**Kick-off: six-axis arc welding robot arm**

Our customers weld frames and tanks on fixture tables 850 mm high. They want a six-axis arc welding robot that works over those tables, complete with its stand, wire feeder and torch. We plan 1,000 a year.

**Work**
- The wrist centre reaches at least 2.0 m from the vertical axis, and the arm swings through at least 320°.
- Payload is 12 kg. The load puts moments of 22, 22 and 9.8 N m on axes 4, 5 and 6.
- Axes 1 to 3 run at 200°/s or more, and axes 4 to 6 at 380°/s or more.
- With the torch on, the wrist bends at least 120° each way. The torch rolls at least 400°, so that it can go round a pipe and overlap.
- Welding is at 350 A and 35% duty, with shielding gas and blow-out air.

**Given equipment**
- The wire feeder is 310 × 190 × 152 mm and weighs 6.2 kg.
- The torch cable is 35 mm across. It must not snag on fixtures.
- The controller and the welding source stand in cabinets of their own.

**Site**
- The footprint bolted to the floor stays within 700 × 700 mm.
- The complete robot weighs no more than 450 kg, for a 500 kg hoist.
- The air is at up to 40 °C, with spatter and grinding dust.
- If power fails, the arm holds its pose and still knows its position afterwards.

**Making it**

We are a machine shop with a partner foundry. The foundry pours in sand only, and we have no machine that cuts gears.

**Design reasoning**

**What loads the arm**

The worst static case is the arm stretched out level. The 22 N m wrist moment puts the 12 kg load 187 mm beyond the wrist centre. I budget 45 kg for the lower arm, 35 for the elbow, 24 for the forearm, 6 for the wrist head and 12 for the feeder with its brackets. With centres at about 0.35, 0.93, 1.6, 2.2 and 0.7 m from the shoulder, they give 1,060 N m. The load adds 12 × 9.81 × 2.38 = 280 N m. The shoulder therefore holds about 1,340 N m, and the elbow about 455 N m by the same sum. Both leave out the cables, and are estimates until the parts are weighed.

**Getting over the table**

The shoulder axis sits 425 mm above the base, which on the floor would be below the table. A 560 mm pedestal lifts it to 985 mm. A taller cast base would do the same, but it would be a large casting for what is only height. The pedestal is welded from plate and four identical bent sides.

Reach is 75 + 840 + √(215² + 1,340²) = 2,272 mm. The excess over 2.0 m leaves room to tilt the torch at the far edge.

**Where the torch cable goes**

A cable slung outside the forearm is easy to change, but it snags on fixtures and winds up as the torch rolls. I run it through the forearm instead, in a pipe of 57 mm bore, and then through the wrist. This decides much of the layout:

- The feeder sits behind the elbow with its outlet in line with axis 4. On the turret, its cable would also have to follow axes 2 and 3.
- The wrist motors lie beside the cable, in a box near the end of the forearm. Motors behind the elbow would need drive tubes through the same hollow.
- The wrist is open on one side, so that the cable can bow out as axis 5 bends.

The lower arm also stands on one side only. A fork would need a second bearing at each joint, whereas the reducers' own main bearings carry the tilting load.

**Torque, axis by axis**

Continuous torque is motor × ratio × assumed efficiency:

- J1: 12 × 120 × 0.8 = 1,150 N m, rated at 1,100. Gravity does not load this axis, so the torque is for acceleration.
- J2: 12 × 141 × 0.8 = 1,350 N m, against 1,340.
- J3: 5.8 × 113 × 0.8 = 520 N m, against 455.
- J4: 1.3 × 65 × 0.6 = 51 N m, against 22.
- J5: 1.4 × 60 × 0.44 = 37 N m, against 29.3. That is 22 for the load, 1.4 for the head and 5.9 that J6 passes back through its idler.
- J6: 0.64 × 40 × 0.65 = 16.6 N m, against 9.8.

J1 to J3 use cycloidal reducers rated at 1,470, 1,600 and 780 N m. The J1 motor stands beside its axis and drives through 24 and 96 teeth, which keeps a 108 mm passage free for cables. J4 to J6 use high-ratio hypoid pairs. J4's ring gear is hollow for the cable, and J6 adds a bevel pair round its hollow flange. All gears are bought as matched sets, since we can't cut them.

**Castings that carry the peaks**

The amplifiers allow 3,000 N m at J2. The lower arm's neck is a rounded box of about 185 × 98 mm with 10 mm walls, so the stress in its own plane is about 3,000 N m / 190 cm³ = 16 MPa. The forearm tube, 130 mm outside and 116 inside at its waist, sees 1,400 N m / 79 cm³ = 18 MPa. The alloy yields at 165 MPa, and its fatigue strength is about 60 MPa.

The castings from the lower arm onward are A356-T6, to spare the motors. The base and turret are cast iron, since no motor has to lift them. Sand casting asks for draft, cored rooms and 3 mm of stock on machined faces. Bearing seats that must line up are cut in one clamping. The J4 bearings are 0.06 mm tight in the aluminium, and stay tight to about 68 °C.

The J2 and J3 stops are 42CrMo4 pins in polyurethane sleeves, with spigots deep in the castings. Their screws only keep them in.

At the floor I count the 3,000 N m and an estimated 2 kN side force at 985 mm, together 5,000 N m. The anchors stand 781 mm apart across the corners, so with the arm over a corner one of them pulls 5,000 / 0.78 = 6.4 kN.

**Covers, brackets and turned parts**

At 1,000 a year, moulds pay for the three ABS covers. Brackets are laser-cut and bent. The J4 spindle, J5 hub and tool flange are turned from 42CrMo4. Their seal tracks are induction hardened and ground, because grit would score soft ones.

**Giving each movement its own length of cable**

The welding current heats like 350 × √0.35 = 207 A. It runs in a 70 mm² lead, and in four 16 mm² ropes inside the torch cable.

- J1 twists a 1,060 mm coil of the welding bundle, which slides on an acetal plate in the base.
- A bracket on the arm's head holds the outside bundle, so that J2 and J3 bend separate loops.
- J4 twists 928 mm of torch cable, J5 swings a 460 mm bow, and J6 turns in the torch's swivel.
- The wrist motors' leads wind round the guide pipe, inside a smooth plastic sleeve.

**Assembly and service**

The base, elbow, forearm and wrist are built on the bench. The elbow housing is warmed to 110 °C, so that the J4 bearings drop in. The arm bolts on from inside the reducers: a pilot centres it, and one diamond pin clocks it.

The wrist leaves the forearm as a unit after four M5 screws, once its plugs and the torch cable are free. Every gear room has a grease port that can be reached from outside or under a cover, and index holes at each axis set the zero.

**Check against the brief**

- Reach: met, 2,272 mm. Swing: met, 370°, or 340° with the optional J1 stop. Only seats for that stop are fitted.
- Payload: met for holding at full stretch. The torch cable's copper adds 0.8 × 9.81 × 1.5 = 12 N m at J2, but friction in the reducer helps a motor that only holds, so it needs at most 1,352 / 141 = 9.6 of its 12 N m. Lifting there has no continuous margin, since the copper alone uses up J2's 10 N m. The 3,000 N m peak covers short lifts; the motor's heating in repeated ones is to be tested at full stretch. Before release I must also work out the root-mean-square torque of the heaviest cycle. Above 1,350 N m, J2 needs a higher ratio, and up to 171 still gives 200°/s.
- Wrist moments: met on the torques above; the efficiencies are to be tested.
- Speed: met. The slowest of axes 1 to 3 is J2 at 240°/s, which asks 5,640 rpm of a 5,700 rpm motor. The slowest of axes 4 to 6 is J4 at 430°/s. J5 also turns J6's gears. Both at full speed in the wrong sense would need 6,600 rpm from a 6,000 rpm motor, so the controller is set to trim them. At 380°/s each there is no conflict.
- Wrist bend with torch: met, ±140°. This is a controller setting with no hard stop, and the torch meets the forearm at about 154°.
- Torch roll: met, 900°.
- Welding supply: lines provided; heating at 350 A is to be tested.
- Feeder: met, it fits its bracket. Snagging of the torch cable: to be tested. The cable is enclosed except at the feeder and in the wrist's bow, which works close to the fixtures.
- Table height: met, shoulder at 985 mm.
- Footprint: met, 630 mm square. The connector hood overhangs it, to 377 mm behind the axis.
- Mass: met on an estimate of 390 kg.
- 40 °C, spatter and dust: seals and covers are in place; the running temperature is to be tested.
- Power failure: every motor has a brake and a battery-backed encoder. J2's brake must hold up to 9.6 N m, and its rating has yet to be confirmed; holding at full stretch is to be tested.

Weak spots that remain:
- The torch cable's bow and the welding bundle may bend more tightly than is usual for cables of their thickness. Both are wearing parts, and their life is to be tested. This stays open: at 140° the bow's mean radius is at most about 460 / 2.44 = 190 mm. Either the cable makers' limits allow such bends, or the free lengths must grow.
- J1's spur gears may have 0.25 mm of play, which is 0.25 / 96 / 30 × 2,272 = 0.2 mm at the wrist.
- The thick foot of the turret's drum may hide shrinkage, so I have the first castings sectioned before more are poured.

design.py (build123d, millimetres) builds the pieces and their assembly, and ends with product, the parts list, where each made piece names the folder of its shop programs. Its other words: bodies: what moves as one, the first standing still; joins: how the copies of a body hold; joints: a tree, each at 0 in the pose drawn; stops: copies that meet at the end of a range; couples: gears, screws, belts and cables; cables: drawn only; order: each copy with the way it comes from, and how far; show: about six seconds of the product at work; stands: false if it is held, hung or bolted down; mounted: what a wall, door or bench holds; carries: the load of its use; yearly: how many are made in a year; spec: the ratings, loads, sizes and flows of such a product; drives: what moves each axis; tools: tool points with their payload; harnesses: wires and cables with their ends, holds and runs, cut to length. Part 1 of 5:

FILE: design.py
"""Six-axis arc welding robot with a hollow wrist, on its pedestal, with wire feeder and torch.

Each piece is drawn in the frame of its link: x forward, y to the robot's left, z up, with all axes at zero.
"""

import math
from bisect import bisect
from collections import namedtuple
from functools import cache
from itertools import accumulate

from build123d import *


X, Y, Z = Vector(1, 0, 0), Vector(0, 1, 0), Vector(0, 0, 1)
ORIGIN = Vector(0, 0, 0)

# ---------------------------------------------------------------- axes and pose
PEDESTAL_HEIGHT = 560
J2_FORWARD, J2_HEIGHT = 75, 425
ARM_LENGTH = 840
J4_HEIGHT = 215
FOREARM_LENGTH = 1340
FLANGE_FACE = 90
POSE = {"J1": -16, "J2": -29.5, "J3": -35.5, "J4": 31, "J5": -61, "J6": 0}
TRAVEL = {"J1": (-185, 185), "J2": (-100, 160), "J3": (-90, 210), "J4": (-200, 200), "J5": (-180, 180), "J6": (-450, 450)}
OVERRUN = 3  # from the end of its travel to the stop, at J2 and J3
TORCH_LIMIT = 140  # the controller is set to keep J5 within this, each way, while a torch is on

BASE = Pos(0, 0, PEDESTAL_HEIGHT) * Rot(0, 0, 180)
TURRET = BASE * Rot(0, 0, POSE["J1"])
ARM = TURRET * Pos(J2_FORWARD, 0, J2_HEIGHT) * Rot(0, POSE["J2"], 0)
ELBOW = ARM * Pos(0, 0, ARM_LENGTH) * Rot(0, -POSE["J3"], 0)
NECK = ELBOW * Pos(0, 0, J4_HEIGHT)
FOREARM = NECK * Rot(POSE["J4"], 0, 0)
WRIST = FOREARM * Pos(FOREARM_LENGTH, 0, 0)
HEAD = WRIST * Rot(0, -POSE["J5"], 0)
FLANGE = HEAD * Rot(POSE["J6"], 0, 0)
TOOL = FLANGE * Pos(FLANGE_FACE, 0, 0)

# ---------------------------------------------------------------- shop standards
STOCK = 3  # on cast faces that are machined
SLIP, WIDE_SLIP = 0.02, 0.08  # off the radius of a small spigot, and of a large one
TIGHT, SNUG = 0.008, 0.005  # on the radius of a large bearing's seat, and of a small one's
SHRINK = 0.03  # off the radius of a large bearing's seat in aluminium, which then stays tight to 68 C
INDEX = (3, 3)  # across, deep: two such holes at each axis line up at zero, for mastering
PITCH = {4: 0.7, 5: 0.8, 6: 1, 8: 1.25, 10: 1.5, 12: 1.75, 16: 2, 20: 2.5}
CLEARANCE = {4: 4.5, 5: 5.5, 6: 6.6, 8: 9, 10: 11, 12: 13.5, 16: 17.5, 20: 22}
COUNTERBORE = {4: 8, 5: 10, 6: 11, 8: 14, 10: 17, 12: 19, 16: 32}
CAP_HEAD = {4: (7, 3), 5: (8.5, 4), 6: (10, 5), 8: (13, 6), 10: (16, 8), 12: (18, 10), 16: (24, 14)}  # ISO 4762: head, key
BUTTON_HEAD = {4: (7.6, 2.5), 5: (9.5, 3), 6: (10.5, 4), 8: (14, 5)}  # ISO 7380: head, key
HEXAGON = {8: (13, 5.3), 10: (16, 6.4), 16: (24, 10)}  # ISO 4017: across flats, height
COUNTERSINK = {4: (9, 2.5)}  # ISO 10642: head, key
NUT = {5: (8, 4.7), 8: (13, 6.8)}  # ISO 4032: across flats, height
CORD, GROOVE_DEPTH, GROOVE_WIDTH = 2, 1.6, 2.8  # O-rings, squeezed by 20%
SEALING_WASHER = (6.2, 10, 1)  # DIN 7603, under each grease plug
SHIM = 0.5  # the fitter picks each shim between 0.3 and 0.7, for the mesh of a gear or the preload of a bearing
SHIMS = {"Spindle": (100.2, 106), "J4 pinion": (40, 55.8), "Cartridge": (40, 46.8), "Pinion": (27, 31.8), "Idler": (14.2, 19), "Bevel": (15.2, 19), "Inner ring": (80.2, 84.8), "Outer ring": (92.6, 95.8)}  # bore, outside
Clamp = namedtuple("Clamp", "length width height pitch bore screw")
LEAD_CLAMP, HOSE_CLAMP = Clamp(42, 30, 33, 26, 13.5, 45), Clamp(71, 30, 58, 52, 42, 65)  # DIN 3015 light series, groups 2 and 5, closed

# A set of screws: its spots on the joint face, the way to the heads, and the thickness that they clamp.
# Cap screws are of class 12.9. All screws in metal get threadlocker, but for the grease plugs and the earth studs.
Bolts = namedtuple("Bolts", "spots way d length grip standard", defaults=["ISO4762"])


def facing(at, way):
    """The plane through a point that looks along way."""
    return Plane(Vector(at), x_dir=Y if abs(way.X) > 0.5 else X, z_dir=way)


def circle_of(at, way, diameter, count, start=0):
    """Evenly spaced points on a bolt circle."""
    return [(facing(at, way).location * place).position for place in PolarLocations(diameter / 2, count, start).local_locations]


def grid_of(xs, ys, zs):
    return [Vector(x, y, z) for x in xs for y in ys for z in zs]


def grease_plugs(spots, way):
    return Bolts(spots, way, 6, 10, SEALING_WASHER[2], "ISO7380")


def polar(radius, angle, z=0):
    return Vector(radius * math.cos(math.radians(angle)), radius * math.sin(math.radians(angle)), z)


# ---------------------------------------------------------------- bought drives
Servo = namedtuple("Servo", "side pilot circle screw screw_length flange stator brake encoder shaft shaft_length key")
LARGE = Servo(130, 110, 145, 8, 25, 14, 130, 42, 33, 24, 56, 8)
MEDIUM = Servo(104, 95, 115, 6, 25, 12, 112, 38, 30, 19, 45, 6)
SMALL = Servo(70, 60, 80, 5, 16, 7, 58, 22, 20, 11, 25, 4)
MINI = Servo(54, 30, 63, 4, 16, 7, 70, 28, 22, 9, 25, 3)
LONG_MINI = MINI._replace(stator=126)
PILOT_HEIGHT = 3

Reducer = namedtuple("Reducer", "flange spigot back carrier pilot gear dowel")
CASE_FACE, CASE_FLANGE, CARRIER_FACE = -72, 24, -112  # along y, at J2 and J3 alike
J2_REDUCER = Reducer(222, 182, -20, 168, 64, 40, Vector(70, CARRIER_FACE, 0))
J3_REDUCER = Reducer(182, 148, -35, 134, 54, 32, Vector(0, CARRIER_FACE, -50))
# The carrier's pilot enters first and centres the arm; one diamond pin then clocks it, and with the bolts' friction holds over twice the peak torque.
CARRIER_PILOT, ARM_DOWEL, ARM_DOWEL_PROUD, DIAMOND_LAND = 22, (16, 40), 16, 3

# A high-ratio hypoid pair. The ring's teeth lie between two radii; the pinion's left-handed thread runs from nose to root, measured from the ring's axis.
Hypoid = namedtuple("Hypoid", "teeth inner outer offset starts lead tip depth nose root")
J4_HYPOID = Hypoid(65, 58, 70, 45, 1, 4.7, 9, 2.6, 40, 62)
J5_HYPOID = Hypoid(60, 34, 45, 28, 1, 3.2, 7, 2, 16, 41)
J6_HYPOID = Hypoid(48, 34, 45, 28, 2, 9, 7, 2, 16, 41)
J4_RATIO, J5_RATIO, J6_HYPOID_RATIO = (pair.teeth // pair.starts for pair in (J4_HYPOID, J5_HYPOID, J6_HYPOID))
GROUND_PLAY, LAPPED_PLAY, TIP_CLEARANCE = 0.14, 0.02, 0.25  # backlash of a ground pair on fixed centres, which stray by 0.15, and of a lapped pair set by shims

# ---------------------------------------------------------------- pedestal
FOOT_SIDE, FOOT_THICK, FOOT_CORNER = 630, 25, 45
TOP_SIDE, TOP_THICK, TOP_CORNER = 350, 22, 25
PEDESTAL_VENT, TOP_SEAT = 120, 88  # after welding, a seat of this width is faced all round, and then the middle level with it
WEAR_PLATE, WEAR_GAP = 4, 4  # the cables slide on this floor: its thickness, and its gap to the wall of the base
WEAR_SCREWS = Bolts(circle_of(ORIGIN, Z, 320, 4, 45), Z, 4, 10, WEAR_PLATE, "ISO10642")
COLUMN_BOTTOM, COLUMN_TOP, COLUMN_WALL = (232, 177), (150, 110), 6  # half the width, half a flat
DRESSING = 0.4  # ground off the column's leaning edges, so that they stand flat for welding
FOOT_TOP = FOOT_THICK - PEDESTAL_HEIGHT
ANCHORS = Bolts(grid_of((-282, 282), (-270, 270), [-PEDESTAL_HEIGHT]), Z, 20, 50, FOOT_THICK)
LEVELLERS = Bolts(grid_of((-245, 245), (-232, 232), [FOOT_TOP]), Z, 16, 50, 26, "ISO4017")

# ---------------------------------------------------------------- base
BASE_SIDE, BASE_CORNER, BASE_FOOT, BASE_TOP, BASE_WALL, BASE_ROOF = 343, 28, 22, 155, 12, 128
BASE_LOW, BASE_HIGH = (162, 98, 20), (147, 61, 70)  # half the width, half a flat, corner radius
BASE_BACK, THROAT_WIDTH, THROAT_TOP, THROAT_SHOULDER, THROAT_FLANGE = -174, 216, 151, 50, 8
THROAT_WINDOW, THROAT_MIDDLE = (150, 90), 77
THROAT_HOLES = Bolts(grid_of([-162], (-32, 32), [THROAT_TOP]), Z, 6, 10, 0)  # for the user's fittings
STOP_LUG = Vector(152, 0, 118)
STOP_SEAT = Bolts([Vector(162, 0, 146)], Z, 12, 16, 0)  # for the optional J1 stop, which leaves 340 degrees
BASE_DOWEL, BASE_DOWELS = (12, 30), [Vector(156, 112, 0), Vector(-156, -112, 0)]
SIDE_PAD, SIDE_PAD_AT, SIDE_LEAN = (42, 31), Vector(0, 158, 82), 6
SIDE_FACE = Plane(SIDE_PAD_AT, x_dir=X, z_dir=Y.rotate(Axis.X, SIDE_LEAN))
SIDE_SHEET, SPARE_ENTRY = 2, 20
SIDE_SCREWS = Bolts(circle_of(SIDE_PAD_AT, SIDE_FACE.z_dir, 64, 2), SIDE_FACE.z_dir, 4, 10, SIDE_SHEET, "ISO7380")
BASE_BOLTS = Bolts(grid_of((-145, 145), (-145, 145), [0]), Z, 16, 50, 32)
BOX_BACK, BOX_WIDTH, BOX_BOTTOM, BOX_TOP, BOX_SHEET, BOX_SLOPE = -244, 200, 8, 184, 2, 30
PILLARS = Bolts(grid_of([BASE_BACK], (-86, 86), (26, 120)), -X, 5, 8, 0)
BOX_SCREWS = Bolts([Vector(BOX_BACK, p.Y, p.Z) for p in PILLARS.spots], -X, 5, 10, BOX_SHEET, "ISO7380")
PANEL = BOX_BACK - BOX_SHEET
GASKET, GASKET_WIDTH, GASKET_THICK, BOX_GAP = (-104, 104, 4, 150), 10, 3, 2  # y from, to, z from, to
TIE_BAR, TIE_BAR_HEIGHT, TONGUE, TONGUE_AT = (186, 16, 3), 88, (14, 22), -44
TIE_BAR_SCREWS = Bolts(grid_of([BASE_BACK], (-85, 85), [TIE_BAR_HEIGHT]), -X, 5, 12, TIE_BAR[2])
SOCKET_AT, SOCKET_CUTOUT, SOCKET_BODY, SOCKET_FLANGE = Vector(PANEL, 52, 112), (35, 82), (43, 93, 29), (43, 113, 6)  # size 16 B housing
HOOD_END, HOOD_COLLAR, GLAND_PITCH, GLANDS = 131, 22, 42, (36, 28)  # M32 for the motors' cable, M25 for the encoders'
SOCKET_SCREWS = Bolts(grid_of([PANEL], (SOCKET_AT.Y - 16, SOCKET_AT.Y + 16), (SOCKET_AT.Z - 51.5, SOCKET_AT.Z + 51.5)), -X, 4, 10, SOCKET_FLANGE[2])
BATTERY_AT, BATTERY_SIZE = Vector(PANEL, -30, 136), (64, 64, 58)
BATTERY_SCREWS = Bolts(circle_of(BATTERY_AT, X, 48, 2), X, 4, 8, BOX_SHEET)
EARTH_STUD, EARTH_WASHER = Bolts([Vector(BOX_BACK, 22, 44)], -X, 5, 12, BOX_SHEET, "ISO7380"), (5.3, 10, 1)
BASE_EARTH = Bolts([Vector(BASE_BACK, 60, 23)], -X, 5, 12, EARTH_WASHER[2], "ISO7380")  # on bare machined iron
WELD_INLET, GLAND = Vector(PANEL, -30, 67), (50, 55, 10)  # M50 x 1.5: thread, across flats, length of the thread
AIR_INLET, AIR_UNION = Vector(PANEL, 17, 167), (12, 14, 10)  # M12 x 1, likewise
HOSE, LEATHER = 31, 43  # the welding bundle in its tight sleeve, and in the leather one that it wears outside the robot

# ---------------------------------------------------------------- J1, inside
RING, RING_TOP, RING_SPIGOT, RING_BOTTOM = 288, 222, 248, 149
J1_CARRIER, J1_SLEEVE, J1_SLEEVE_FOOT = 238, 144, 165
PASSAGE, TUBE_OUTSIDE, TUBE_FLANGE, TUBE_TOP, TUBE_MOUTH = 108, 116, (150, 5), 280, 2.5
TUBE_SEAL_HEIGHTS, CARRIER_SEAL_HEIGHT = (157, 266), 226
J1_MODULE, J1_PINION_TEETH, J1_GEAR_TEETH, J1_RATIO = 2, 24, 96, 30
GEAR_SEAT, GEAR_WIDTH, GEAR_BORE = 233, 16, 124
PINION_HUB, PINION_LENGTH, KEYWAY_DEPTH = 38, 40, 3.3
SHAFT_WASHER = (6.4, 30, 2)
TURRET_BOTTOM, DECK = 224, 290
GEAR_ROOM, GEAR_ROOM_TOP, PINION_ROOM = 202, 256, 58
J1_SLIP = 0.06  # off the radius of the spigot that centres the turret, and with it the pinion
J1_MOTOR_ANGLE = 135
J1_MOTOR_AT = polar(J1_MODULE * (J1_PINION_TEETH + J1_GEAR_TEETH) / 2, J1_MOTOR_ANGLE, DECK)
J1_MOTOR = Pos(J1_MOTOR_AT) * Rot(0, 0, J1_MOTOR_ANGLE + 90)
J1_CASE_BOLTS = Bolts(circle_of(Z * BASE_TOP, Z, 268, 16, 11.25), Z, 8, 60, 46)
J1_CARRIER_BOLTS = Bolts([polar(109, J1_MOTOR_ANGLE + 30 * k, TURRET_BOTTOM) for k in range(1, 12)], -Z, 10, 80, 64)
GEAR_SCREWS = Bolts(circle_of(Z * GEAR_SEAT, Z, 135, 6), Z, 5, 25, GEAR_WIDTH)
TUBE_SCREWS = Bolts(circle_of(Z * RING_BOTTOM, Z, 135, 4), -Z, 5, 12, TUBE_FLANGE[1])

# ---------------------------------------------------------------- turret and J2
J2_AT = Vector(J2_FORWARD, 0, J2_HEIGHT)
PLATFORM_EDGE, PLATFORM_ROOT = 272, 238
DISC = [(0, TURRET_BOTTOM - STOCK), (149, TURRET_BOTTOM - STOCK), (151, PLATFORM_EDGE), (146, TUBE_TOP), (0, TUBE_TOP)]
PLATFORM = [(-14, 140), (-92, 196), (-194, 98), (-216, -20), (-204, -66), (-110, -104), (-64, -50), (-59, 30), (-8, 58)]
CHEEK = [(228, 70, 138, -48, 48), (PLATFORM_EDGE, 64, 176, -68, 106), (300, 64, 182, -69, 108), (352, 100, 184, -69, 0), (410, 120, 184, -69, -8)]  # z, x from, to, y from, to
CHEEK_POCKET = [(-78, 90, 156, 281, 309), (-20, 84, 164, 268, 316), (66, 88, 150, 268, 304)]  # y, x from, to, z from, to
DOG_AT, DOG_SIZE = Vector(-168, 0, 232), (56, 60)
DOG_SEAT = STOP_SEAT._replace(spots=[Vector(-STOP_SEAT.spots[0].X, 0, DOG_AT.Z + 2)], way=-Z)
J2_DRUM, J2_MOTOR_FACE, J2_WALL, J2_RATIO = 228, 5, -17, 141
LUG_ROOT, LUG_SIDE = 232, -139
J2_MOTOR = facing(J2_AT + Y * J2_MOTOR_FACE, Y).location * Rot(0, 0, 90)
J2_CASE_BOLTS = Bolts(circle_of(J2_AT + Y * CASE_FACE, Y, 202, 16, 11.25), -Y, 10, 40, CASE_FLANGE)
J2_CARRIER_BOLTS = Bolts(circle_of(Y * CARRIER_FACE, Y, 88, 12), Y, 12, 90, 63)
CROWN = 541  # the pad on top of the J2 drum
EYE_WASHER = (10.5, 20, 2)  # ISO 7089
EYE_BOLTS = [Bolts([at], Z, 10, 17, EYE_WASHER[2]) for at in (Vector(J2_FORWARD, -52, CROWN), Vector(-186, 40, DECK))]
SHOULDER_BOSS, COVER_WASHER = 5, (6.4, 18, 1.6)  # ISO 7093
SHOULDER_SCREWS = Bolts(grid_of((60, 88), [-6], [CROWN]), Z, 6, 16, SHOULDER_BOSS + COVER_WASHER[2], "ISO7380")
FLAP_SCREWS_AT = [(-16, 342), (-16, 392)]  # y, z on the cover's front
STAY_LEVEL, STAY_SHEET, STAY_ROOT, STAY_UPRIGHT = 496, 4, 80, 24  # the stay under the shoulder cover
STAY_TIP = [(163, 112), (163, 132), (8, 171), (-13, 171), (-13, 150)]
STAY_SCREWS = Bolts(circle_of((J2_FORWARD, J2_MOTOR_FACE, 518), Y, 40, 2), Y, 6, 12, STAY_SHEET)
DOME_SCREWS = Bolts([Vector(x, y, STAY_LEVEL + STAY_SHEET) for x, y in ((-2, 160), (152, 122))], -Z, 5, 12, STAY_SHEET)
DOME_POST, INSERT = (11, 50), (6, 10)
BRACKET = Pos(-135, -70, DECK)  # the motors' harness is tied to its low upright, and the welding bundle clamped to its post
BRACKET_SHEET, BRACKET_FOOT, BRACKET_UPRIGHT, BRACKET_TIES = 4, 24, (-25, 5, 36), (11, 28)  # the upright: x from, to, height
BRACKET_TIE = Vector(sum(BRACKET_UPRIGHT[:2]) / 2, BRACKET_FOOT / 2 + 2 * BRACKET_SHEET, 2 * BRACKET_SHEET + sum(BRACKET_TIES) / 2)
POST_AT, POST_HEADING, POST_SIZE = (70, 17), -6, (36, 110)  # it aims the bundle past the rear of the lower arm
POST = Pos(*POST_AT) * Rot(0, 0, POST_HEADING - 90)
POST_CLAMP = (Vector(0, BRACKET_SHEET, 82), 96)  # place, lean
BRACKET_SCREWS = Bolts(grid_of((-13, 37), [0], [0]), Z, 6, 12, BRACKET_SHEET)
J1_GREASE = grease_plugs([Vector(8, 147, 247)], Y)
J1_DRAIN = grease_plugs([Vector(0, 1 - RING / 2, 165)], -Y)  # low in the reducer's case, opposite the inlet
J2_GREASE = grease_plugs(circle_of(J2_AT + Y * J2_MOTOR_FACE, Y, 152, 2), Y)
COVER_WALL = 3
SHOULDER_PLAN = (-188, 205, -190, 262)  # x from, to, y from, to of the dome, which is cut off toward the arm
SHOULDER_LEAN = 0.3  # its crown lies forward by this share of the inset
SHOULDER_RISE, SHOULDER_FULLNESS = [(300, 0), (546, 7), (546, 140)], 1.65  # z and inset of the rim, the corner and the crown; weight of the corners
SHOULDER_EDGE, SHOULDER_SKIRT, SHOULDER_FLAP = -34, 370, 308

# ---------------------------------------------------------------- lower arm
ARM_INNER, ARM_PARTING, ARM_WALL = -152, -178, 10
ARM_ROWS = [  # along the arm, back edge, front edge, outer face
    (-116, -128, 112, -246), (10, -130, 110, -252), (70, -151, 90, -256), (135, -170, 58, -258), (212, -184, 32, -260), (320, -193, 8, -260),
    (425, -192, -1, -258), (525, -182, 6, -254), (610, -166, 22, -250), (690, -143, 46, -246), (770, -112, 68, -240), (835, -84, 78, -236), (920, -80, 78, -230)]
ARM_ENDS = (118, 78)
J3_AT = Z * ARM_LENGTH
ARM_HUBS = [(ORIGIN, 216, J2_REDUCER), (J3_AT, 144, J3_REDUCER)]
HUB_WALL = 39
J3_CARRIER_BOLTS = Bolts(circle_of(J3_AT + Y * CARRIER_FACE, Y, 76, 10), Y, 10, 80, 57)
PAD_FACE = -145
BUMPER_HOLES = Bolts([Vector(-18, PAD_FACE, 146), Vector(-78, PAD_FACE, 144)], Y, 10, 10, 0)
# A stop is a steel pin in a buffer sleeve. Its spigot takes the blow, deep in a solid boss, and its screw only keeps it in
Stop = namedtuple("Stop", "outside core spigot depth screw length")
J2_STOP, J3_STOP, STOP_HEIGHT, STOP_HEAD = Stop(48, 38, 32, 40, 10, 80), Stop(32, 26, 22, 34, 6, 65), 30, 4
ARM_PADS = [Bolts([Vector(-145, PAD_FACE, 313), Vector(-149, PAD_FACE, 366)], Y, 6, 8, 0), Bolts([Vector(-145, PAD_FACE, 518), Vector(-133, PAD_FACE, 572)], Y, 6, 8, 0)]
ARM_LUG, LUG_WIDTH = [Vector(-55, -118, 738), Vector(-13, -118, 725)], 28  # the stop of J3
BACK_BOSSES = Bolts([Vector(-146, ARM_PARTING, 715), Vector(-108, ARM_PARTING, 808)], -X, 8, 8, 0)
CLAMP_FACE = -265
ARM_CLAMPS = [(Vector(-105, CLAMP_FACE, 135), -25), (Vector(-110, CLAMP_FACE, 395), 3), (Vector(-78, CLAMP_FACE, 640), 10)]  # place, lean
# An angle on the arm's head holds the welding bundle on its back and the motors' harness on its front, so that J2 and J3 each bend a loop of their own
ARM_BRACKET = facing((-4, -241, 862), -Y).location * Rot(0, 0, -4)
ARM_BRACKET_SCREWS = Bolts(circle_of(ORIGIN, Z, 36, 2, 90), Z, 6, 12, BRACKET_SHEET)
FIN = [(-70, 0), (30, 0), (30, 12), (-112, 72), (-138, 55), (-102, 2)]  # down the arm, outward
FIN_ROOT, FIN_CLAMP = Pos(BRACKET_FOOT / 2, 0) * Rot(0, 0, -90), (Vector(-106, BRACKET_SHEET, 41), 57)
FIN_TIE, FIN_TIE_LEAN = (-54, 24), 72  # the harness leans inward, and passes under the bundle

# ---------------------------------------------------------------- elbow
ELBOW_SIDE, TUB_BACK, TUB_FLOOR, TUB_WALL = 88, -62, -50, 8
TUB, TUB_RADII = [(214, 52), (160, -50), (55, -98), (-82, -82), (-82, 87), (70, 78)], (16, 110, 150, 64, 64, 300)  # corners x, z
J3_DRUM, J3_MOTOR_FACE, J3_WALL, J3_RATIO = 186, -10, -32, 113
J3_MOTOR = facing(Y * J3_MOTOR_FACE, Y).location
J3_CASE_BOLTS = Bolts(circle_of(Y * CASE_FACE, Y, 166, 12, 15), -Y, 8, 40, CASE_FLANGE)
J3_GREASE, J3_DRAIN = grease_plugs([Vector(-94, -22, 0)], -X), grease_plugs([Vector(1 - J3_REDUCER.flange / 2, CASE_FACE - CASE_FLANGE / 2, 0)], -X)  # either side of the gears
J3_COVER_RIDGE, J3_COVER_PITCH, J3_COVER_EDGE = 194, 23, 5  # y of the crease along it, the fall of the facet on each side, the radius of their edges
J3_COVER_PLAN, J3_COVER_RADII = [(160, 36), (120, -44), (46, -86), (-77, -64), (-77, 59), (58, 54)], (16, 80, 120, 36, 26, 240)  # its walls lean in to this outline, level with the ridge
J3_COVER_BOW = (40, 260)  # x from which both facets curve down toward the nose, and their radius
J3_COVER_NOSE = Plane((94, 188, 0), z_dir=(0.5, 1, 0.7))  # the flat facet on top of the nose
J3_COVER_SCREWS = Bolts([Vector(-6, ELBOW_SIDE, -99), Vector(-90, ELBOW_SIDE, 22), Vector(198, ELBOW_SIDE, 5)], Y, 5, 12, 4)
J3_COVER_LIP = 5  # round its rim, dying away toward the nose
EAR, EAR_ANGLES = 16, (95, 180, 28)
J4_AT = Z * J4_HEIGHT
J4_BACK, J4_FRONT = 148, 285
J4_ROWS = [(J4_BACK - STOCK, 88, 343, 84, 2.6), (172, 68, 344, 87, 2.6), (200, 62, 340, 87, 2.5), (245, 92, 317, 86, 2.2), (J4_FRONT + STOCK, 130, 300, 85, 2)]  # x, z from, to, half width, fullness
WEB = [(96, 50), (112, 100), (170, 108), (252, 128), (240, 84), (196, 26)]  # x, z
WEB_POCKET = [(118, 30), (124, 88), (162, 94), (162, 130), (232, 130), (226, 86), (182, 30)]
CREST_POCKETS = [(138, 173, 270, 324), (188, 215, 270, 320)]  # either side of the rear lip seal
CARRIER_SEAT = 104
CARRIER_SHEET = 4
FEEDER_SEAT = Bolts(grid_of((-10, 70), (-30, 30), [CARRIER_SEAT]), Z, 8, 20, 2 * CARRIER_SHEET)
FEEDER_HEEL = Bolts(grid_of([-66], (-30, 30), [CARRIER_SEAT]), Z, 8, 20, CARRIER_SHEET)
ELBOW_CLAMP = (Vector(190, -88, 95), 90)
ELBOW_PAD = Bolts(grid_of([166], [-88], (228, 258)), -Y, 5, 6, 0)  # for the user's fittings
TUB_HOLE = 32  # passes a plug; a slit bush then shuts it round the leads
TUB_BUSHES = {"Elbow": (Vector(161, TUB_BACK, 14), -Y, 13.5), "Outlet": (Vector(146, TUB_BACK + 4, 72), -Y, 9.5), "J4": (Vector(198, ELBOW_SIDE - 8, 98), Y, 6.5)}  # place, way out, bore
J3_BUMPER_HOLES = Bolts([X.rotate(Axis.Y, angle) * 120 - Y * 110 for angle in (-12, 8)], -Y, 10, 16, 0)

# ---------------------------------------------------------------- J4, inside
J4_BEARING, J4_BEARINGS_AT = (100, 125, 13), (225, 266)
J4_GEAR_ROOM, J4_GEAR_BACK = 143, 186
SPINDLE_BACK, SPINDLE_BORE, SPINDLE_FLANGE, SPINDLE_SPIGOT = 206, 85, 281, 92
J4_SEAL, REAR_SEAL_AT, SEAL_RING, SEAL_RING_SPIGOT = (130, 145, 7), 177, (171, 12), 140
# The pinion runs in a cartridge, on a preloaded pair of bearings back to back, which keep its thrust and its tilt off the motor.
CARTRIDGE_AT, CARTRIDGE, CARTRIDGE_HEIGHT, CARTRIDGE_SPIGOT, CARTRIDGE_DEPTH = Vector(210, ELBOW_SIDE, J4_HEIGHT - J4_HYPOID.offset), 94, 22, 56, 17
J4_MOTOR_AT = CARTRIDGE_AT + Y * CARTRIDGE_HEIGHT
J4_MOTOR = facing(J4_MOTOR_AT, Y).location * Rot(0, 0, 90)
J4_MESH = Plane(X * (J4_MOTOR_AT.X - J4_HYPOID.tip + J4_HYPOID.depth), x_dir=Y, z_dir=X)  # on the ring's tooth tips, x toward the motor
THRUST_BEARING, THRUST_NUT = (20, 47, 14), (32, 6)  # KM4: across, height
THRUST_SHOULDER = SHIM - CARTRIDGE_HEIGHT - CARTRIDGE_DEPTH
THRUST_NUT_SEAT = THRUST_SHOULDER + 2 * THRUST_BEARING[2]
CARTRIDGE_SCREWS = Bolts(circle_of(-Z * CARTRIDGE_HEIGHT, Z, 80, 3), Z, 5, 25, 16)
J4_GEAR_SCREWS = Bolts(circle_of(X * SPINDLE_BACK, X, 92, 8), -X, 4, 30, SPINDLE_BACK - J4_GEAR_BACK)
SEAL_RING_SCREWS = Bolts(circle_of(X * J4_FRONT, X, 158, 8, 22.5), X, 5, 16, 6.5)
BACK_PLATE, BACK_SHEET, BACK_PLATE_RISE = (158, 228), 4, 10
BACK_DISH = (154, 1.5)  # the sunk ring round the collar: across, deep
BACK_SCREWS = Bolts(grid_of([J4_BACK], (-32, 32), (-80, 100)), -X, 6, 16, BACK_SHEET)
COLLAR, COLLAR_THICK = 112, 8
COLLAR_SCREWS = Bolts(circle_of(X * (J4_BACK - BACK_SHEET), X, 100, 4, 45), -X, 4, 12, COLLAR_THICK)
HOLLOW, PIPE, PIPE_START = 57, 60, J4_BACK - BACK_SHEET - COLLAR_THICK
LEAD_HOLE, LEAD_AT = 10.5, Vector(PIPE_START, 0, -36)
LINER, LINER_WALL, LINER_LEAD, LINER_SEAT, LINER_END = 83, 1, 0.3, 14, 350
LEAD_GRIP, LEAD_GRIP_AT = (9, 20), Vector(LINER_END - 7, -35.25, 0)  # bore, length; in line with the lead bracket when J4 is at zero
GRIP_SQUEEZE = (0.65, 0.85)  # on the radius of the pipe, and of the liner
J4_COVER_RINGS = [  # y, and the corners x, z
    (ELBOW_SIDE, [(163, 212), (142, 116), (172, 82), (214, 52), (266, 42), (296, 80), (302, 208), (232, 250)]),
    (182, [(166, 204), (152, 120), (176, 85), (216, 55), (250, 48), (268, 78), (275, 201), (213, 236)]),
    (218, [(178, 196), (170, 128), (186, 100), (212, 78), (236, 72), (245, 90), (251, 193), (212, 214)])]
J4_COVER_TOP = J4_COVER_RINGS[-1][0]
J4_PILLARS, J4_PILLAR_LENGTH, J4_NOTCH = Bolts([Vector(212, ELBOW_SIDE, 223), Vector(234, ELBOW_SIDE, 72)], Y, 5, 8, 0), 85, 14
J4_COVER_SCREWS = Bolts([p + Y * J4_PILLAR_LENGTH for p in J4_PILLARS.spots], Y, 5, 10, COVER_WALL, "ISO7380")
J4_GREASE = grease_plugs([Vector(196, -85, J4_HEIGHT), Vector(196, -81, J4_HEIGHT - 64)], -Y)  # inlet, and drain at the room's floor

# ---------------------------------------------------------------- forearm
TUBE_START, TUBE_END, TUBE_SPIGOT = 300, 880, 98
TUBE_SKIN = [(68, TUBE_START - STOCK), (67, 450), (65, 480), (65, 498), (69, 506), (69, 540), (68, 550), (67, TUBE_END + STOCK)]  # radius, x
TUBE_ROOM = [(43, 324), (59, 345), (58, 490), (61, 550), (60, 835), (43, 856)]
SPINDLE_SCREWS = Bolts(circle_of(X * TUBE_START, X, 115, 10), -X, 6, 25, 12)
BOX_WALL, BOX_EYE, BOX_SEAT, BOX_WASHER = 13, 87, 125, (6.4, 12, 2)  # the screws' seat is faced from behind, and they are tightened to 10 N m
BOX_BOLTS = Bolts(circle_of(X * TUBE_END, X, 112, 8, 22.5), X, 6, 30, BOX_WALL + BOX_WASHER[2])
BOX_DOWEL, BOX_DOWEL_AT = (6, 16), Vector(TUBE_END, 56, 0)
LEAD_SLEEVE, SLEEVE_START, SLEEVE_END = (86, 90), TUBE_START + 9, TUBE_END + 10
SLEEVE_GRIP, SLEEVE_SEAT = 89.9, 90.3  # it is pressed into the motor box, and slides in the tube, where it has 4 mm to grow when warm
LEAD_TONGUE, LEAD_TONGUE_ROOT = (14, 30), -46.5
NOSE, NOSE_END, NOSE_BORE = 140, 1045, 128
TROUGH_END, TROUGH_TOP, TROUGH_RIM, TROUGH_HALF, TROUGH_ROOM, TROUGH_WALL = 1165, -36, -72, 69, 57, 7
PLATE_THICK, TROUGH_BACK = 15, 896
LID_BACK, LID_FRONT, LID_TOP, LID_WALL = 916, 1034, -132, 6  # the lid lies in a step of the box, over the motors' plugs
LID_ROUND, LID_END_ROUND, LID_NOTCH = 44, 16, 13  # of its barrel, and of its rear end; the notches for its screws
LID_SCREWS = Bolts(grid_of((932, 1020), [TROUGH_RIM], (-63.5, 63.5)), -Y, 4, 16, 8)
PLATE_SCREWS = Bolts(grid_of([TROUGH_END], (-62, -96), (-63.5, 63.5)), X, 5, 25, PLATE_THICK)
PLATE_DOWEL, PLATE_DOWELS = (5, 16), grid_of([TROUGH_END], [-79], (-63, 63))
TROUGH_PAD = Bolts(grid_of([TROUGH_END - 16], [TROUGH_TOP + 4], (16, 36)), Y, 4, 5, 0)  # for the user's fittings
BUSH_LENGTH, BUSH_GAP, BUSH_BACK, BUSH_NECK = 24, 1, 940, (76, 112)  # the gap to its cast seat is filled with sealant
PIPE_END, PIPE_LEAD, PIPE_SEAL = BUSH_BACK + 15, 0.5, (PIPE, 66, 4)
# The torch cable leaves the bush off centre, leaning away from the wrist housing, so that its bow swings round the open side as J5 turns
TORCH_CABLE, CABLE_HOLE, CABLE_SEAT, CABLE_LEAN = 35, 42, Vector(NOSE_END - 7, 29, 17), (6, 10)  # its lean: upward, and outward
CABLE_WAY = X.rotate(Axis.Y, -CABLE_LEAN[0]).rotate(Axis.Z, CABLE_LEAN[1])
BUSH_SCREWS = [Bolts([Vector(NOSE_END - 7, -24, side * (TROUGH_HALF - 7))], Z * side, 4, 20, 7, "ISO7380") for side in (1, -1)]

# ---------------------------------------------------------------- wrist, about the wrist centre
WRIST_FOOT = TROUGH_END + PLATE_THICK - FOREARM_LENGTH
MOTOR_FACE = WRIST_FOOT - PLATE_THICK
WRIST_PARTING, WRIST_INNER, WRIST_OUTER, WRIST_DRUM = -92, -66, -114, 116
WRIST_ROWS = [(WRIST_FOOT - STOCK, 56, -129, -41), (-140, 55, -127, -44), (-110, 53, -122, -60), (-75, 52, -117, -68), (-30, 49, -112, -70)]  # x, half width, y from, to
WRIST_POCKET = [(WRIST_FOOT - 5, 7, -120, -52), (-84, 6.5, -108, -78)]
WRIST_SCREWS = Bolts(grid_of([WRIST_FOOT], (-54, -118), (-39, 39)), -X, 5, 20, 9.5)
PINION_LINES = {"J5": Vector(0, -92.5, J5_HYPOID.offset), "J6": Vector(0, -95.5, -J6_HYPOID.offset)}
WRIST_MESHES = {axis: (pair, Plane(Y * PINION_LINES[axis].Y - way * (pair.tip - pair.depth), x_dir=-X, z_dir=way)) for axis, pair, way in (("J5", J5_HYPOID, -Y), ("J6", J6_HYPOID, Y))}
WRIST_MOTORS = {axis: facing(line + X * MOTOR_FACE, -X).location for axis, line in PINION_LINES.items()}
PINION_BEARING, PINION_SHOULDER, SPACER_LENGTH, SPACER_BORE = (12, 32, 10), -56, 44, 27
LOCKNUT_SEAT, LOCKNUT_HEIGHT = MOTOR_FACE - PINION_SHOULDER + SPACER_LENGTH + 2 * PINION_BEARING[2], 8
IDLER_BEARING = (15, 28, 10)
CROSS_ROLLER, WRIST_SEAL, RETAINER_THICK, RETAINER_LIP, SHOULDER_BORE = (80, 96, 8), (85, 92, 4), 7, 1.5, 91
COVER_SPIGOT = 94
BEVEL_MODULE, BEVEL_PINION_TEETH, BEVEL_RING_TEETH, BEVEL_TOE = 2, 27, 45, 0.84
HEAD_SIDE, HEAD_BACK, HEAD_FLOOR, HEAD_FRONT, HEAD_ROOM = -WRIST_DRUM / 2, 12, 20, 76, 93.5
HEAD_BOSS, HEAD_BOSS_TOP, BEVEL_ROOM, BEVEL_FLOOR = 86, -31, 60, -35.5
HUB_SEAT, HUB_END, HUB_NOSE, IDLER_END = WRIST_INNER - CROSS_ROLLER[2], -84, 40, -110
IDLER_TIP, IDLER_WASHER, IDLER_STUB, IDLER_KEY = -105, (5.3, 19, 1.5), 14, (5, 16)  # DIN 6885 key: width and height, length
IDLER_KEY_SEAT = Plane((IDLER_STUB / 2 - 3, IDLER_TIP + 10, 0), x_dir=Y, z_dir=X)
IDLER_SCREW = Bolts([Y * IDLER_TIP], -Y, 5, 10, SHIM + IDLER_WASHER[2], "ISO7380")
J5_GREASE, J6_GREASE = grease_plugs([Y * (WRIST_OUTER - RETAINER_THICK)], -Y), grease_plugs([Vector(46, 56, 0)], Y)
J5_DRAIN, J6_DRAIN = grease_plugs([Vector(WRIST_DRUM / 2 - 1, WRIST_PARTING + 4, 0)], X), grease_plugs([Vector(2 - HEAD_BOSS / 2, -47, 0)], -X)  # across the gears from the inlets
PULLER_HOLES = Bolts(circle_of(Y * IDLER_END, Y, 42, 3, 60), -Y, 6, 6.5, 0)  # they draw the J6 ring gear off, against the end of its shaft
J5_RETAINER = facing(Y * WRIST_INNER, Y).location
J6_RETAINER = facing(X * HEAD_FRONT, X).location * Rot(0, 0, 30)
RETAINER_CIRCLE = 106
RETAINER_SCREWS = Bolts(circle_of(ORIGIN, Z, RETAINER_CIRCLE, 6), Z, 4, 10, 2.8)
WRIST_COVER_SCREWS = Bolts(circle_of(Y * WRIST_OUTER, Y, RETAINER_CIRCLE, 6), -Y, 4, 10, 2.8)
HUB_SCREWS = Bolts(circle_of(Y * HEAD_SIDE, Y, 69, 8, 22.5), -Y, 4, 20, 11.5)
J5_RING_SCREWS = Bolts(circle_of(Y * HUB_SEAT, Y, 51, 8), -Y, 4, 12, 6)
BEVEL_SEAT = HEAD_FRONT - CROSS_ROLLER[2]
SLEEVE_SEAL, TOOL_CIRCLE = (62, 68, 4), 71
BEVEL_SCREWS = Bolts(circle_of(X * BEVEL_SEAT, X, TOOL_CIRCLE, 6, 30), X, 4, 25, 17)

# ---------------------------------------------------------------- torch, from the flange face
INSULATOR, INSULATOR_THICK, INSULATOR_SKIRT = 112, 24, 5
TOOL_SCREWS = Bolts(circle_of(ORIGIN, X, TOOL_CIRCLE, 6), X, 4, 20, 12)
# Both sets of screws are tightened on steel that is bonded into the laminate, so that their preload doesn't pass through it
LIMITER, TORCH_INSERT = (7, 10, 2), (8, 12)  # sleeve, its head, the head's height; thread, length
DOWEL_AT, TOOL_DOWEL = circle_of(ORIGIN, X, TOOL_CIRCLE, 1, 15)[0], (4, 12)
SENSOR, SENSOR_END, TORCH_SPIGOT = 106, 72, (24, -20)  # its spigot: across, and where it ends
# The cable's swivel is screwed to the back of the wrist head, and reaches through the hollow flange; the torch's spigot turns in it. From the wrist centre
SWIVEL, SWIVEL_MOUTH, SWIVEL_FLOOR, SWIVEL_END, SWIVEL_FLANGE, SWIVEL_EAR = 55, 50, 60, 100, 60, 10
SWIVEL_SCREWS = Bolts(grid_of([HEAD_BACK], [24], (-45, 45)), -X, 4, 12, 5)
MOUNT_SCREWS = Bolts(circle_of(X * INSULATOR_THICK, X, 96, 4, 45), X, 4, 30, 20)
INSERT_HOLES = Bolts(MOUNT_SCREWS.spots, X, *TORCH_INSERT, 0)
MOUNT = [(43, SENSOR_END), (43, 104), (38, 114), (29, 118), (27, 168), (18, 174)]  # radius, x
BAND_SLITS, NECK_SCREW = (-110, -75, -15, 70, 105, 165), (142, -55)  # angles; x, angle
NECK_TUBE, NECK_NUT, NECK_BEND, NECK_RADIUS, NECK_ANGLE, NECK_TAIL = 19, 28, 325, 90, 45, 35
NOZZLE = (23, 70)

# ---------------------------------------------------------------- wire feeder, in the elbow's frame
FEEDER_FRONT, FEEDER_BACK, FEEDER_SIZE, FEEDER_MIDDLE, FEEDER_BEVEL = -8, -318, (190, 152), Vector(0, -29, 260), 22
CARRIER_FRONT, CARRIER_BACK, CARRIER_WIDTH = 90, -345, 120
SKIRT, SKIRT_END = [(-48, 13), (-66, 27), (-84, 47)], -44  # x, depth: both skirts follow the J3 drum past the rear screws, and the right one ends against it
SKIRT_TIES, FORK_DEPTH = (-140, -285), 14  # slots for cable ties; the right skirt has a higher one, where the bundle forks
HOSE_SOLE, HOSE_TAB = (-22, 82, 44), (50, 102)  # x from, to, half width; width, height
TAB_AT, TAB_HEADING = (64, -63), -112  # the tab stands askew, so that the bundle crosses over where the lower arm never comes
SLOTTED_FRONT, SLOTTED_HEIGHT, SLOTTED_SHEET = -85, 54, 3
BRACKET_SLOTS = [(-186, 16, 54, 12), (-288, 18, 84, 10), (-192, 40, 34, 7), (-266, 40, 34, 7)]  # x, height, length, width
CARRIER_TOP = CARRIER_SEAT + CARRIER_SHEET
LAMINATE, SHOULDER_BUSH = 3, (10, 18, 2)  # they part the feeder from the arm's earth: the plate; the bush's neck, head and its thickness
SLOTTED_SEAT = CARRIER_TOP + LAMINATE
HOSE_BEND = Pos(*TAB_AT, CARRIER_TOP) * Rot(0, 0, TAB_HEADING + 90)
TAB_CLAMP = (Vector(0, -2 * CARRIER_SHEET, 66), 116)  # place, lean
SLOTTED_BOLTS = Bolts(grid_of((-108, -310), (-25, 25), [CARRIER_SEAT]), Z, 8, 25, CARRIER_SHEET + LAMINATE + SLOTTED_SHEET + SHOULDER_BUSH[2])
FEEDER_BOLTS = [Bolts(grid_of((-142, -229), [side * (CARRIER_WIDTH / 2 - SLOTTED_SHEET)], [135]), Y * side, 10, 20, SLOTTED_SHEET, "ISO4017") for side in (1, -1)]
FEEDER_PANEL, FEEDER_RIM, FEEDER_DOOR = FEEDER_BACK - 3, 5, (276, 100)
FEEDER_OUTLET = Vector(45, 0, J4_HEIGHT)
FEEDER_PORTS = {"gas": (Vector(FEEDER_PANEL, -30, 302), 18, 58), "control": (Vector(FEEDER_PANEL, 22, 270), 30, 70), "sensor": (Vector(FEEDER_PANEL, 26, 228), 28, 55),
                "air": (Vector(FEEDER_PANEL, -92, 230), 16, 20)}  # place, across, length
WIRE_INLET = Vector(FEEDER_PANEL, -60, 244)
GUARD, GUARD_LENGTH = Pos(WIRE_INLET) * Rot(0, -3, 0), 275  # it sags a little
PORT_THREADS = Bolts([*(at for at, _, _ in FEEDER_PORTS.values()), WIRE_INLET], -X, 12, 14, FEEDER_BACK - FEEDER_PANEL)
WELD_TERMINAL = Vector(-31, 36, FEEDER_MIDDLE.Z - FEEDER_SIZE[1] / 2)
SENSOR_PORT = Vector(30, 20, 290)

# ================================================================ features
# Each machined or formed feature is noted as it is drawn, so that the programs take their sizes from the design.
FEATURES = []


def note(kind, **sizes):
    FEATURES.append({"kind": kind, **sizes})


def moved(bolts, place):
    """The same screws, seen from another frame."""
    return bolts._replace(spots=[(place * Pos(p)).position for p in bolts.spots], way=(place * Pos(bolts.way)).position - place.position)


def rod(at, way, d, length):
    return Solid.make_cylinder(d / 2, length, Plane(Vector(at), z_dir=way))


def boss(at, way, d, depth, draft=3):
    """A cast boss with its top at a point, widening into the casting."""
    return Solid.make_cone(d / 2, d / 2 + depth * math.tan(math.radians(draft)), depth, Plane(Vector(at), z_dir=-way))


def block(xs, ys, zs):
    return Solid.make_box(*(max(v) - min(v) for v in (xs, ys, zs)), Plane((min(xs), min(ys), min(zs))))


def chamfered(profile):
    """The corners of a profile that is given as (radius, height) or (radius, height, chamfer)."""
    corners = []
    for before, here, after in zip([profile[-1], *profile], profile, [*profile[1:], profile[0]]):
        p = Vector(*here[:2])
        corners += [p + (Vector(*q[:2]) - p).normalized() * here[2] for q in (before, after)] if len(here) > 2 else [p]
    return [(p.X, p.Y) for p in corners]


def spun(profile, way=Z, at=ORIGIN):
    """A solid of revolution."""
    plane = facing(at, way)
    return Solid.revolve(Face(Wire.make_polygon([plane.from_local_coords((r, 0, h)) for r, h in chamfered(profile)])), 360, Axis(plane.origin, way))


def sleeve(bore, outside, start, end, way=Z, at=ORIGIN):
    return spun([(bore / 2, start), (outside / 2, start), (outside / 2, end), (bore / 2, end)], way, at)


def outline(corners, radius=0):
    """A closed polygon in space, its corners rounded by one radius or by one each."""
    points, arcs = [Vector(p) for p in corners], []
    if not radius:
        return Wire.make_polygon(points)
    for a, b, c, r in zip([points[-1], *points], points, [*points[1:], points[0]], radius if isinstance(radius, (tuple, list)) else [radius] * len(points)):
        u, v = (a - b).normalized(), (c - b).normalized()
        half = math.radians(u.get_angle(v)) / 2
        arcs.append((b + u * (r / math.tan(half)), b + (u + v).normalized() * (r / math.sin(half) - r), b + v * (r / math.tan(half))))
    return Wire([edge for arc, after in zip(arcs, [*arcs[1:], arcs[0]]) for edge in (Edge.make_three_point_arc(*arc), Edge.make_line(arc[2], after[0]))])


def inset(corners, by):
    """A flat polygon with each side moved inward."""
    points = [Vector(*p) for p in corners]
    turn = math.copysign(1, sum(a.cross(b).Z for a, b in zip(points, [*points[1:], points[0]])))
    inner = []
    for a, b, c in zip([points[-1], *points], points, [*points[1:], points[0]]):
        m, n = (Z.cross(v.normalized()) * turn for v in (b - a, c - b))
        inner.append(tuple(b + (m + n) * (by / (1 + m.dot(n))))[:2])
    return inner


def oblong(u0, u1, v0, v1):
    return [(u0, v0), (u1, v0), (u1, v1), (u0, v1)]


def octagon(half, flat):
    return [(half, -flat), (half, flat), (flat, half), (-flat, half), (-half, flat), (-half, -flat), (-flat, -half), (flat, -half)]


def at_x(x, corners):
    return [Vector(x, y, z) for y, z in corners]


def at_y(y, corners):
    return [Vector(x, y, z) for x, z in corners]


def at_z(z, corners):
    return [Vector(x, y, z) for x, y in corners]


def smooth(points):
    """A closed curve through points."""
    return Wire([Edge.make_spline(points, periodic=True, parameters=list(range(len(points) + 1)))])


def ruled(*wires):
    return Solid.make_loft(list(wires), ruled=True)


def cut(*solids):
    add(list(solids), mode=Mode.SUBTRACT, clean=False)


def turned(profile, way=Z, at=ORIGIN):
    """The body of a lathe piece."""
    note("turned", profile=chamfered(profile), way=way, at=Vector(at))
    add(spun(profile, way, at))


def bell_mouth(at, way, bore, radius):
    """Rounds the chamfer at the mouth of a turned bore."""
    note("bell", bore=bore, radius=radius)
    plane, wide = facing(at, way), bore / 2 + radius
    arc = [plane.from_local_coords((wide - p.X, 0, p.Y - radius)) for p in (polar(radius, angle) for angle in (0, 45, 90))]
    corner = plane.from_local_coords((wide, 0, -radius))
    add(Solid.revolve(Face(Wire([Edge.make_three_point_arc(*arc), Edge.make_line(arc[2], corner), Edge.make_line(corner, arc[0])])), 360, Axis(plane.origin, way)))


def faced(at, way, d, inner=0, height=STOCK + 1, spigot=False):
    """A round machined face; with spigot, the metal inside inner stays."""
    note("faced", at=Vector(at), way=way, d=d, inner=inner, height=height, spigot=spigot)
    cut(sleeve(inner if spigot else 0, d, 0, height, way, at))


def planed(at, way, size, height=STOCK + 1):
    """A flat machined face that is open all round."""
    note("planed", at=Vector(at), way=way, size=size, height=height)
    cut(Solid.extrude(Face.make_rect(*size, facing(at, way)), way * height))


def bored(at, way, d, depth, cored=0, lead=0.5, behind=False):
    """A seat with a lead-in; cored is the hole that is there before. With behind, it is cut through that hole, in one clamping with what lies opposite."""
    note("bored", at=Vector(at), way=way, d=d, depth=depth, cored=cored, lead=lead, behind=behind)
    if behind:
        note("back bored", at=Vector(at), way=-way, d=d, depth=depth, cored=cored)
    mouth = [(d / 2, -lead), (d / 2 + lead, 0)] if lead else [(d / 2, 0)]
    cut(spun([(0, -depth), (d / 2, -depth), *mouth, (0, 0)], way, at))


def grooved(at, way, inner, d, depth):
    """A wide ring sunk in a face."""
    note("grooved", at=Vector(at), way=way, d=d, inner=inner, depth=depth)
    cut(sleeve(inner, d, -depth, 0, way, at))


def sealed(at, way, d, depth, cored=0):
    """A seat for a spigot, with a pocket at its mouth for an O-ring."""
    bored(at, way, d + 2 * GROOVE_WIDTH, GROOVE_DEPTH, cored, lead=0)
    bored(at - way * GROOVE_DEPTH, way, d, depth - GROOVE_DEPTH, cored, lead=0.3)


def drilled(spots, way, d, depth, flat=False, reamed=False):
    note("drilled", spots=spots, way=way, d=d, depth=depth, flat=flat, reamed=reamed)
    cut(*(spun([(0, -depth - (0 if flat else 0.18 * d)), (d / 2, -depth), (d / 2, 0), (0, 0)], way, p) for p in spots))


def countersunk(bolts):
    r, head, spots = CLEARANCE[bolts.d] / 2, COUNTERSINK[bolts.d][0], [p + bolts.way * bolts.grip for p in bolts.spots]
    note("drilled", spots=spots, way=bolts.way, d=2 * r, depth=bolts.grip + 0.5, flat=False, reamed=False, countersink=head)
    cut(*(spun([(0, -bolts.grip), (r, -bolts.grip), (r, r - head / 2), (head / 2, 0), (0, 0)], bolts.way, p) for p in spots))


def index_hole(at, way):
    drilled([Vector(at) + way], way, INDEX[0], INDEX[1] + 1)


def thread_depth(bolts):
    return bolts.length - bolts.grip + 2 * PITCH[bolts.d]


def tapped(bolts, through=0):
    """The threads of a set of screws: blind, or through a wall of that thickness."""
    r, core, depth = bolts.d / 2, (bolts.d - PITCH[bolts.d]) / 2, through or thread_depth(bolts)
    spots, way, hole = bolts.spots, bolts.way, depth + 2 * PITCH[bolts.d]
    note("tapped", spots=spots, way=way, d=bolts.d, depth=depth, hole=hole, through=bool(through))
    end = [(0, -depth)] if through else [(0, -hole - 0.36 * core), (core, -hole), (core, -depth)]
    cut(*(spun([*end, (r, -depth), (r, 0), (0, 0)], way, p) for p in spots))


def cleared(bolts, sunk=0, from_joint=False):
    """The clearance holes of a set of screws, counterbored by sunk."""
    if sunk:
        drilled([p + bolts.way * (bolts.grip + sunk) for p in bolts.spots], bolts.way, COUNTERBORE[bolts.d], sunk, flat=True)
    spots, way = (bolts.spots, -bolts.way) if from_joint else ([p + bolts.way * bolts.grip for p in bolts.spots], bolts.way)
    drilled(spots, way, CLEARANCE[bolts.d], bolts.grip + 0.5)


def plate(sketch, plane, thickness):
    """The flat face of a sheet metal piece; its flanges fold toward the plane's normal."""
    note("plate", sketch=sketch, plane=plane, thickness=thickness)
    add(Solid.extrude(plane * sketch.face(), plane.z_dir * thickness))


def flange(sketch, plane, thickness, at, heading, angle=90, radius=None):
    """A flange whose bend starts at a point of the flat face; the sketch's y runs on along heading."""
    radius = radius or thickness
    root = sketch.edges().filter_by(Axis.X).sort_by(Axis.Y)[0].bounding_box()
    note("flange", sketch=sketch, at=at, heading=heading, angle=angle, radius=radius, span=(root.min.X, root.max.X))
    hinge, place = Axis((0, 0, thickness + radius), X), plane.location * Pos(*at) * Rot(0, 0, heading - 90)
    add(place * Solid.revolve(Face(outline(at_y(0, oblong(root.min.X, root.max.X, 0, thickness)))), angle, hinge))
    add(place * Solid.extrude(sketch.face(), Z * thickness).rotate(hinge, angle))


def pierced(plane, *sets):
    """Clearance holes in the sketch of a sheet that lies on plane."""
    for bolts in sets:
        with Locations([tuple(plane.to_local_coords(p))[:2] for p in bolts.spots]):
            Circle(CLEARANCE[bolts.d] / 2, mode=Mode.SUBTRACT)


def flank(module, teeth, backlash):
    """Points (radius, half the tooth's angle) up a 20 degree involute flank."""
    pitch, pressure = module * teeth / 2, math.radians(20)
    base, root = pitch * math.cos(pressure), pitch - 1.25 * module
    half = (math.pi * module / 2 - backlash) / (2 * pitch) + math.tan(pressure) - pressure
    radii = [root + 2.25 * module * k / 6 for k in range(7)]
    rolls = [math.acos(min(base / r, 1)) for r in radii]
    return [(r, math.degrees(half - math.tan(a) + a)) for r, a in zip(radii, rolls)]


def spur_teeth(module, teeth, start, end):
    """Spur teeth round z, the first on +x."""
    step, side = 360 / teeth, flank(module, teeth, GROUND_PLAY / 2)
    left, right = [polar(r, a, start - 1) for r, a in side], [polar(r, step - a, start - 1) for r, a in side]
    out = polar(side[-1][0] + module, step / 2, start - 1)
    rim = [Edge.make_spline(left), Edge.make_line(left[-1], out), Edge.make_line(out, right[-1]), Edge.make_spline(right), Edge.make_line(right[0], left[0])]
    gap = Solid.extrude(Face(Wire(rim)), Z * (end - start + 2))
    cut(*(gap.rotate(Axis.Z, step * k) for k in range(teeth)))


# ================================================================ sculpted bodies
def cross_section(x, y0, y1, z0, z1, n, mid, slope):
    """The outline across X at x: y0 to y1 wide at height mid, z0 to z1 high. n: 2 is an ellipse, 6 nearly square, above and below mid."""
    y, half, edges = (y0 + y1) / 2, (y1 - y0) / 2, []
    for high, power in zip((z1 - mid, z0 - mid), n):
        lean = min(slope * abs(high), 0.6 * half)
        turns = [k * math.pi / 400 for k in range(401)]
        rise = [abs(math.sin(t)) ** (2 / power) if 0 < k < 400 else 0 for k, t in enumerate(turns)]
        fine = [Vector(x, y + (half - lean * r) * math.copysign(abs(math.cos(t)) ** (2 / power), math.cos(t)), mid + high * r) for t, r in zip(turns, rise)]
        run = [0, *accumulate((b - a).length for a, b in zip(fine, fine[1:]))]
        spots = [(bisect(run, s := run[-1] * k / 12) - 1, s) for k in range(1, 12)]
        points = [fine[0], *(fine[i] + (fine[i + 1] - fine[i]) * ((s - run[i]) / (run[i + 1] - run[i])) for i, s in spots), fine[-1]]
        ways = [Vector(0, -lean, way * high).normalized() * (run[-1] / 12) for way in (1, -1)]
        edges.append(Edge.make_spline(points, ways, parameters=list(range(13)), scale=False))
    return Wire(edges)


def barrel(row, depth):
    """Rows that close an end as a barrel about z."""
    x, y0, y1, z0, z1, n, mid = row
    y, out = (y0 + y1) / 2, []
    for f in (0.12, 0.2, 0.3, 0.4, 0.5, 0.6, 0.7, 0.8, 0.87, 0.93, 0.97, 0.99, 1):
        fz = 1 - (1 - f) ** 4 * 1.3
        out.append((x + depth * (1 - math.sqrt(1 - f * f)), y + (y0 - y) * f, y + (y1 - y) * f, mid + (z0 - mid) * fz, mid + (z1 - mid) * fz, n, mid))
    return out


def even(rows):
    """Rows at even steps, on curves that pass through the given ones and never overshoot them."""
    flat = [(*r[:5], *r[5], r[6]) for r in rows]
    steps = [math.hypot(b[0] - a[0], max(abs(v - u) for u, v in zip(a[1:5], b[1:5]))) for a, b in zip(flat, flat[1:])]
    rates = [[(v - u) / h for u, v in zip(a, b)] for a, b, h in zip(flat, flat[1:], steps)]
    slopes = [rates[0], *([2 * p * q / (p + q) if p * q > 0 else 0 for p, q in zip(a, b)] for a, b in zip(rates, rates[1:])), rates[-1]]
    out, count = [], min(max(round(sum(steps) / 15), 10), 40)
    for i in range(count):
        s, k = i * sum(steps) / (count - 1), 0
        while k < len(steps) - 1 and s > steps[k]:
            s, k = s - steps[k], k + 1
        t, h = s / steps[k], steps[k]
        r = [(1 + 2 * t) * (1 - t) ** 2 * a + t * (1 - t) ** 2 * h * p + t * t * (3 - 2 * t) * b + t * t * (t - 1) * h * q for a, b, p, q in zip(flat[k], flat[k + 1], slopes[k], slopes[k + 1])]
        out.append((*r[:5], (r[5], r[6]), r[7]))
    return out


def sculpted(rows, at, wall=0, ends=None, draft=2):
    """A smooth solid along the plane's x through rows (x, y0, y1, z0, z1, n, mid); ends are the depths of two barrels. With wall: the room inside."""
    if wall:
        near = [(rows[max(k - 1, 0)], rows[min(k + 1, len(rows) - 1)]) for k in range(len(rows))]
        rows = [(r[0], *(r[i] + wall * math.hypot(1, (b[i] - a[i]) / (b[0] - a[0])) * (1 if i % 2 else -1) for i in range(1, 5)), *r[5:]) for r, (a, b) in zip(rows, near)]
    if ends:
        first, last = (rows[0][0] + wall, *rows[0][1:]), (rows[-1][0] - wall, *rows[-1][1:])
        rows = barrel(first, ends[0] - wall) + rows[1:-1] + barrel(last, wall - ends[1])[::-1]
    rows = even(rows)
    near = [(rows[max(k - 1, 0)], rows[min(k + 1, len(rows) - 1)]) for k in range(len(rows))]
    steep = [min(math.hypot(1, max(abs(b[1] - a[1]), abs(b[2] - a[2])) / (b[0] - a[0])), 4) for a, b in near]
    return Solid.make_loft([at * cross_section(*r, math.tan(math.radians(draft)) * s) for r, s in zip(rows, steep)])


def drafted(corners, start, end, radius, parting=0):
    """A slab along y with the outline (x, z) at its far end, which grows by its draft toward the parting."""
    slope = math.tan(math.radians(1.5))
    rings = [at_y(y, inset(corners, (abs(y - parting) - abs(end - parting)) * slope)) for y in (start, parting, end)]
    return ruled(*(outline(r, radius) for r in rings))


def pad(a, b, way, width, depth, radius=6):
    """A cast pad round two holes, with stock on its face."""
    along = (b - a).normalized()
    plane, half = Plane((a + b) / 2, x_dir=along, z_dir=way), (b - a).length / 2 + width / 2
    rings = [[plane.from_local_coords(p) for p in at_z(z, inset(oblong(-half, half, -width / 2, width / 2), by))] for z, by in ((2, 0), (-depth, -depth / 8))]
    return ruled(*(outline(r, radius) for r in rings))


def motor_bolts(servo, place):
    return moved(Bolts(circle_of(ORIGIN, Z, servo.circle, 4, 45), Z, servo.screw, servo.screw_length, servo.flange), place)


def stop_screw(size):
    """From the pad that the stop stands on."""
    return Bolts([-Z * (size.depth + 1)], Z, size.screw, size.length, size.length - 2 * size.screw)


def stop_socket(size, holes):
    """The stop stands in the first hole of its pad; the second is left tapped."""
    bored(holes.spots[0], holes.way, size.spigot, size.depth + 1)
    tapped(moved(stop_screw(size), facing(holes.spots[0], holes.way).location))
    tapped(holes._replace(spots=holes.spots[1:]))


def clamp_place(at, lean):
    """A cable clamp on a face that looks to the right; the cable leans forward from z."""
    return facing(at, -Y).location * Rot(0, 0, -lean)


def clamp_bolts(at, lean, clamp=LEAD_CLAMP):
    return moved(Bolts(circle_of(ORIGIN, Z, clamp.pitch, 2), Z, 6, clamp.screw, clamp.height), clamp_place(at, lean))


# ================================================================ pedestal
def make_pedestal_foot():
    plane = Plane.XY.offset(-PEDESTAL_HEIGHT)
    with BuildSketch() as blank:
        RectangleRounded(FOOT_SIDE, FOOT_SIDE, FOOT_CORNER)
        Circle(PEDESTAL_VENT / 2, mode=Mode.SUBTRACT)
    with BuildPart() as foot:
        plate(blank.sketch, plane, FOOT_THICK)
        cleared(ANCHORS)
        tapped(LEVELLERS, through=FOOT_THICK)
    return foot.part
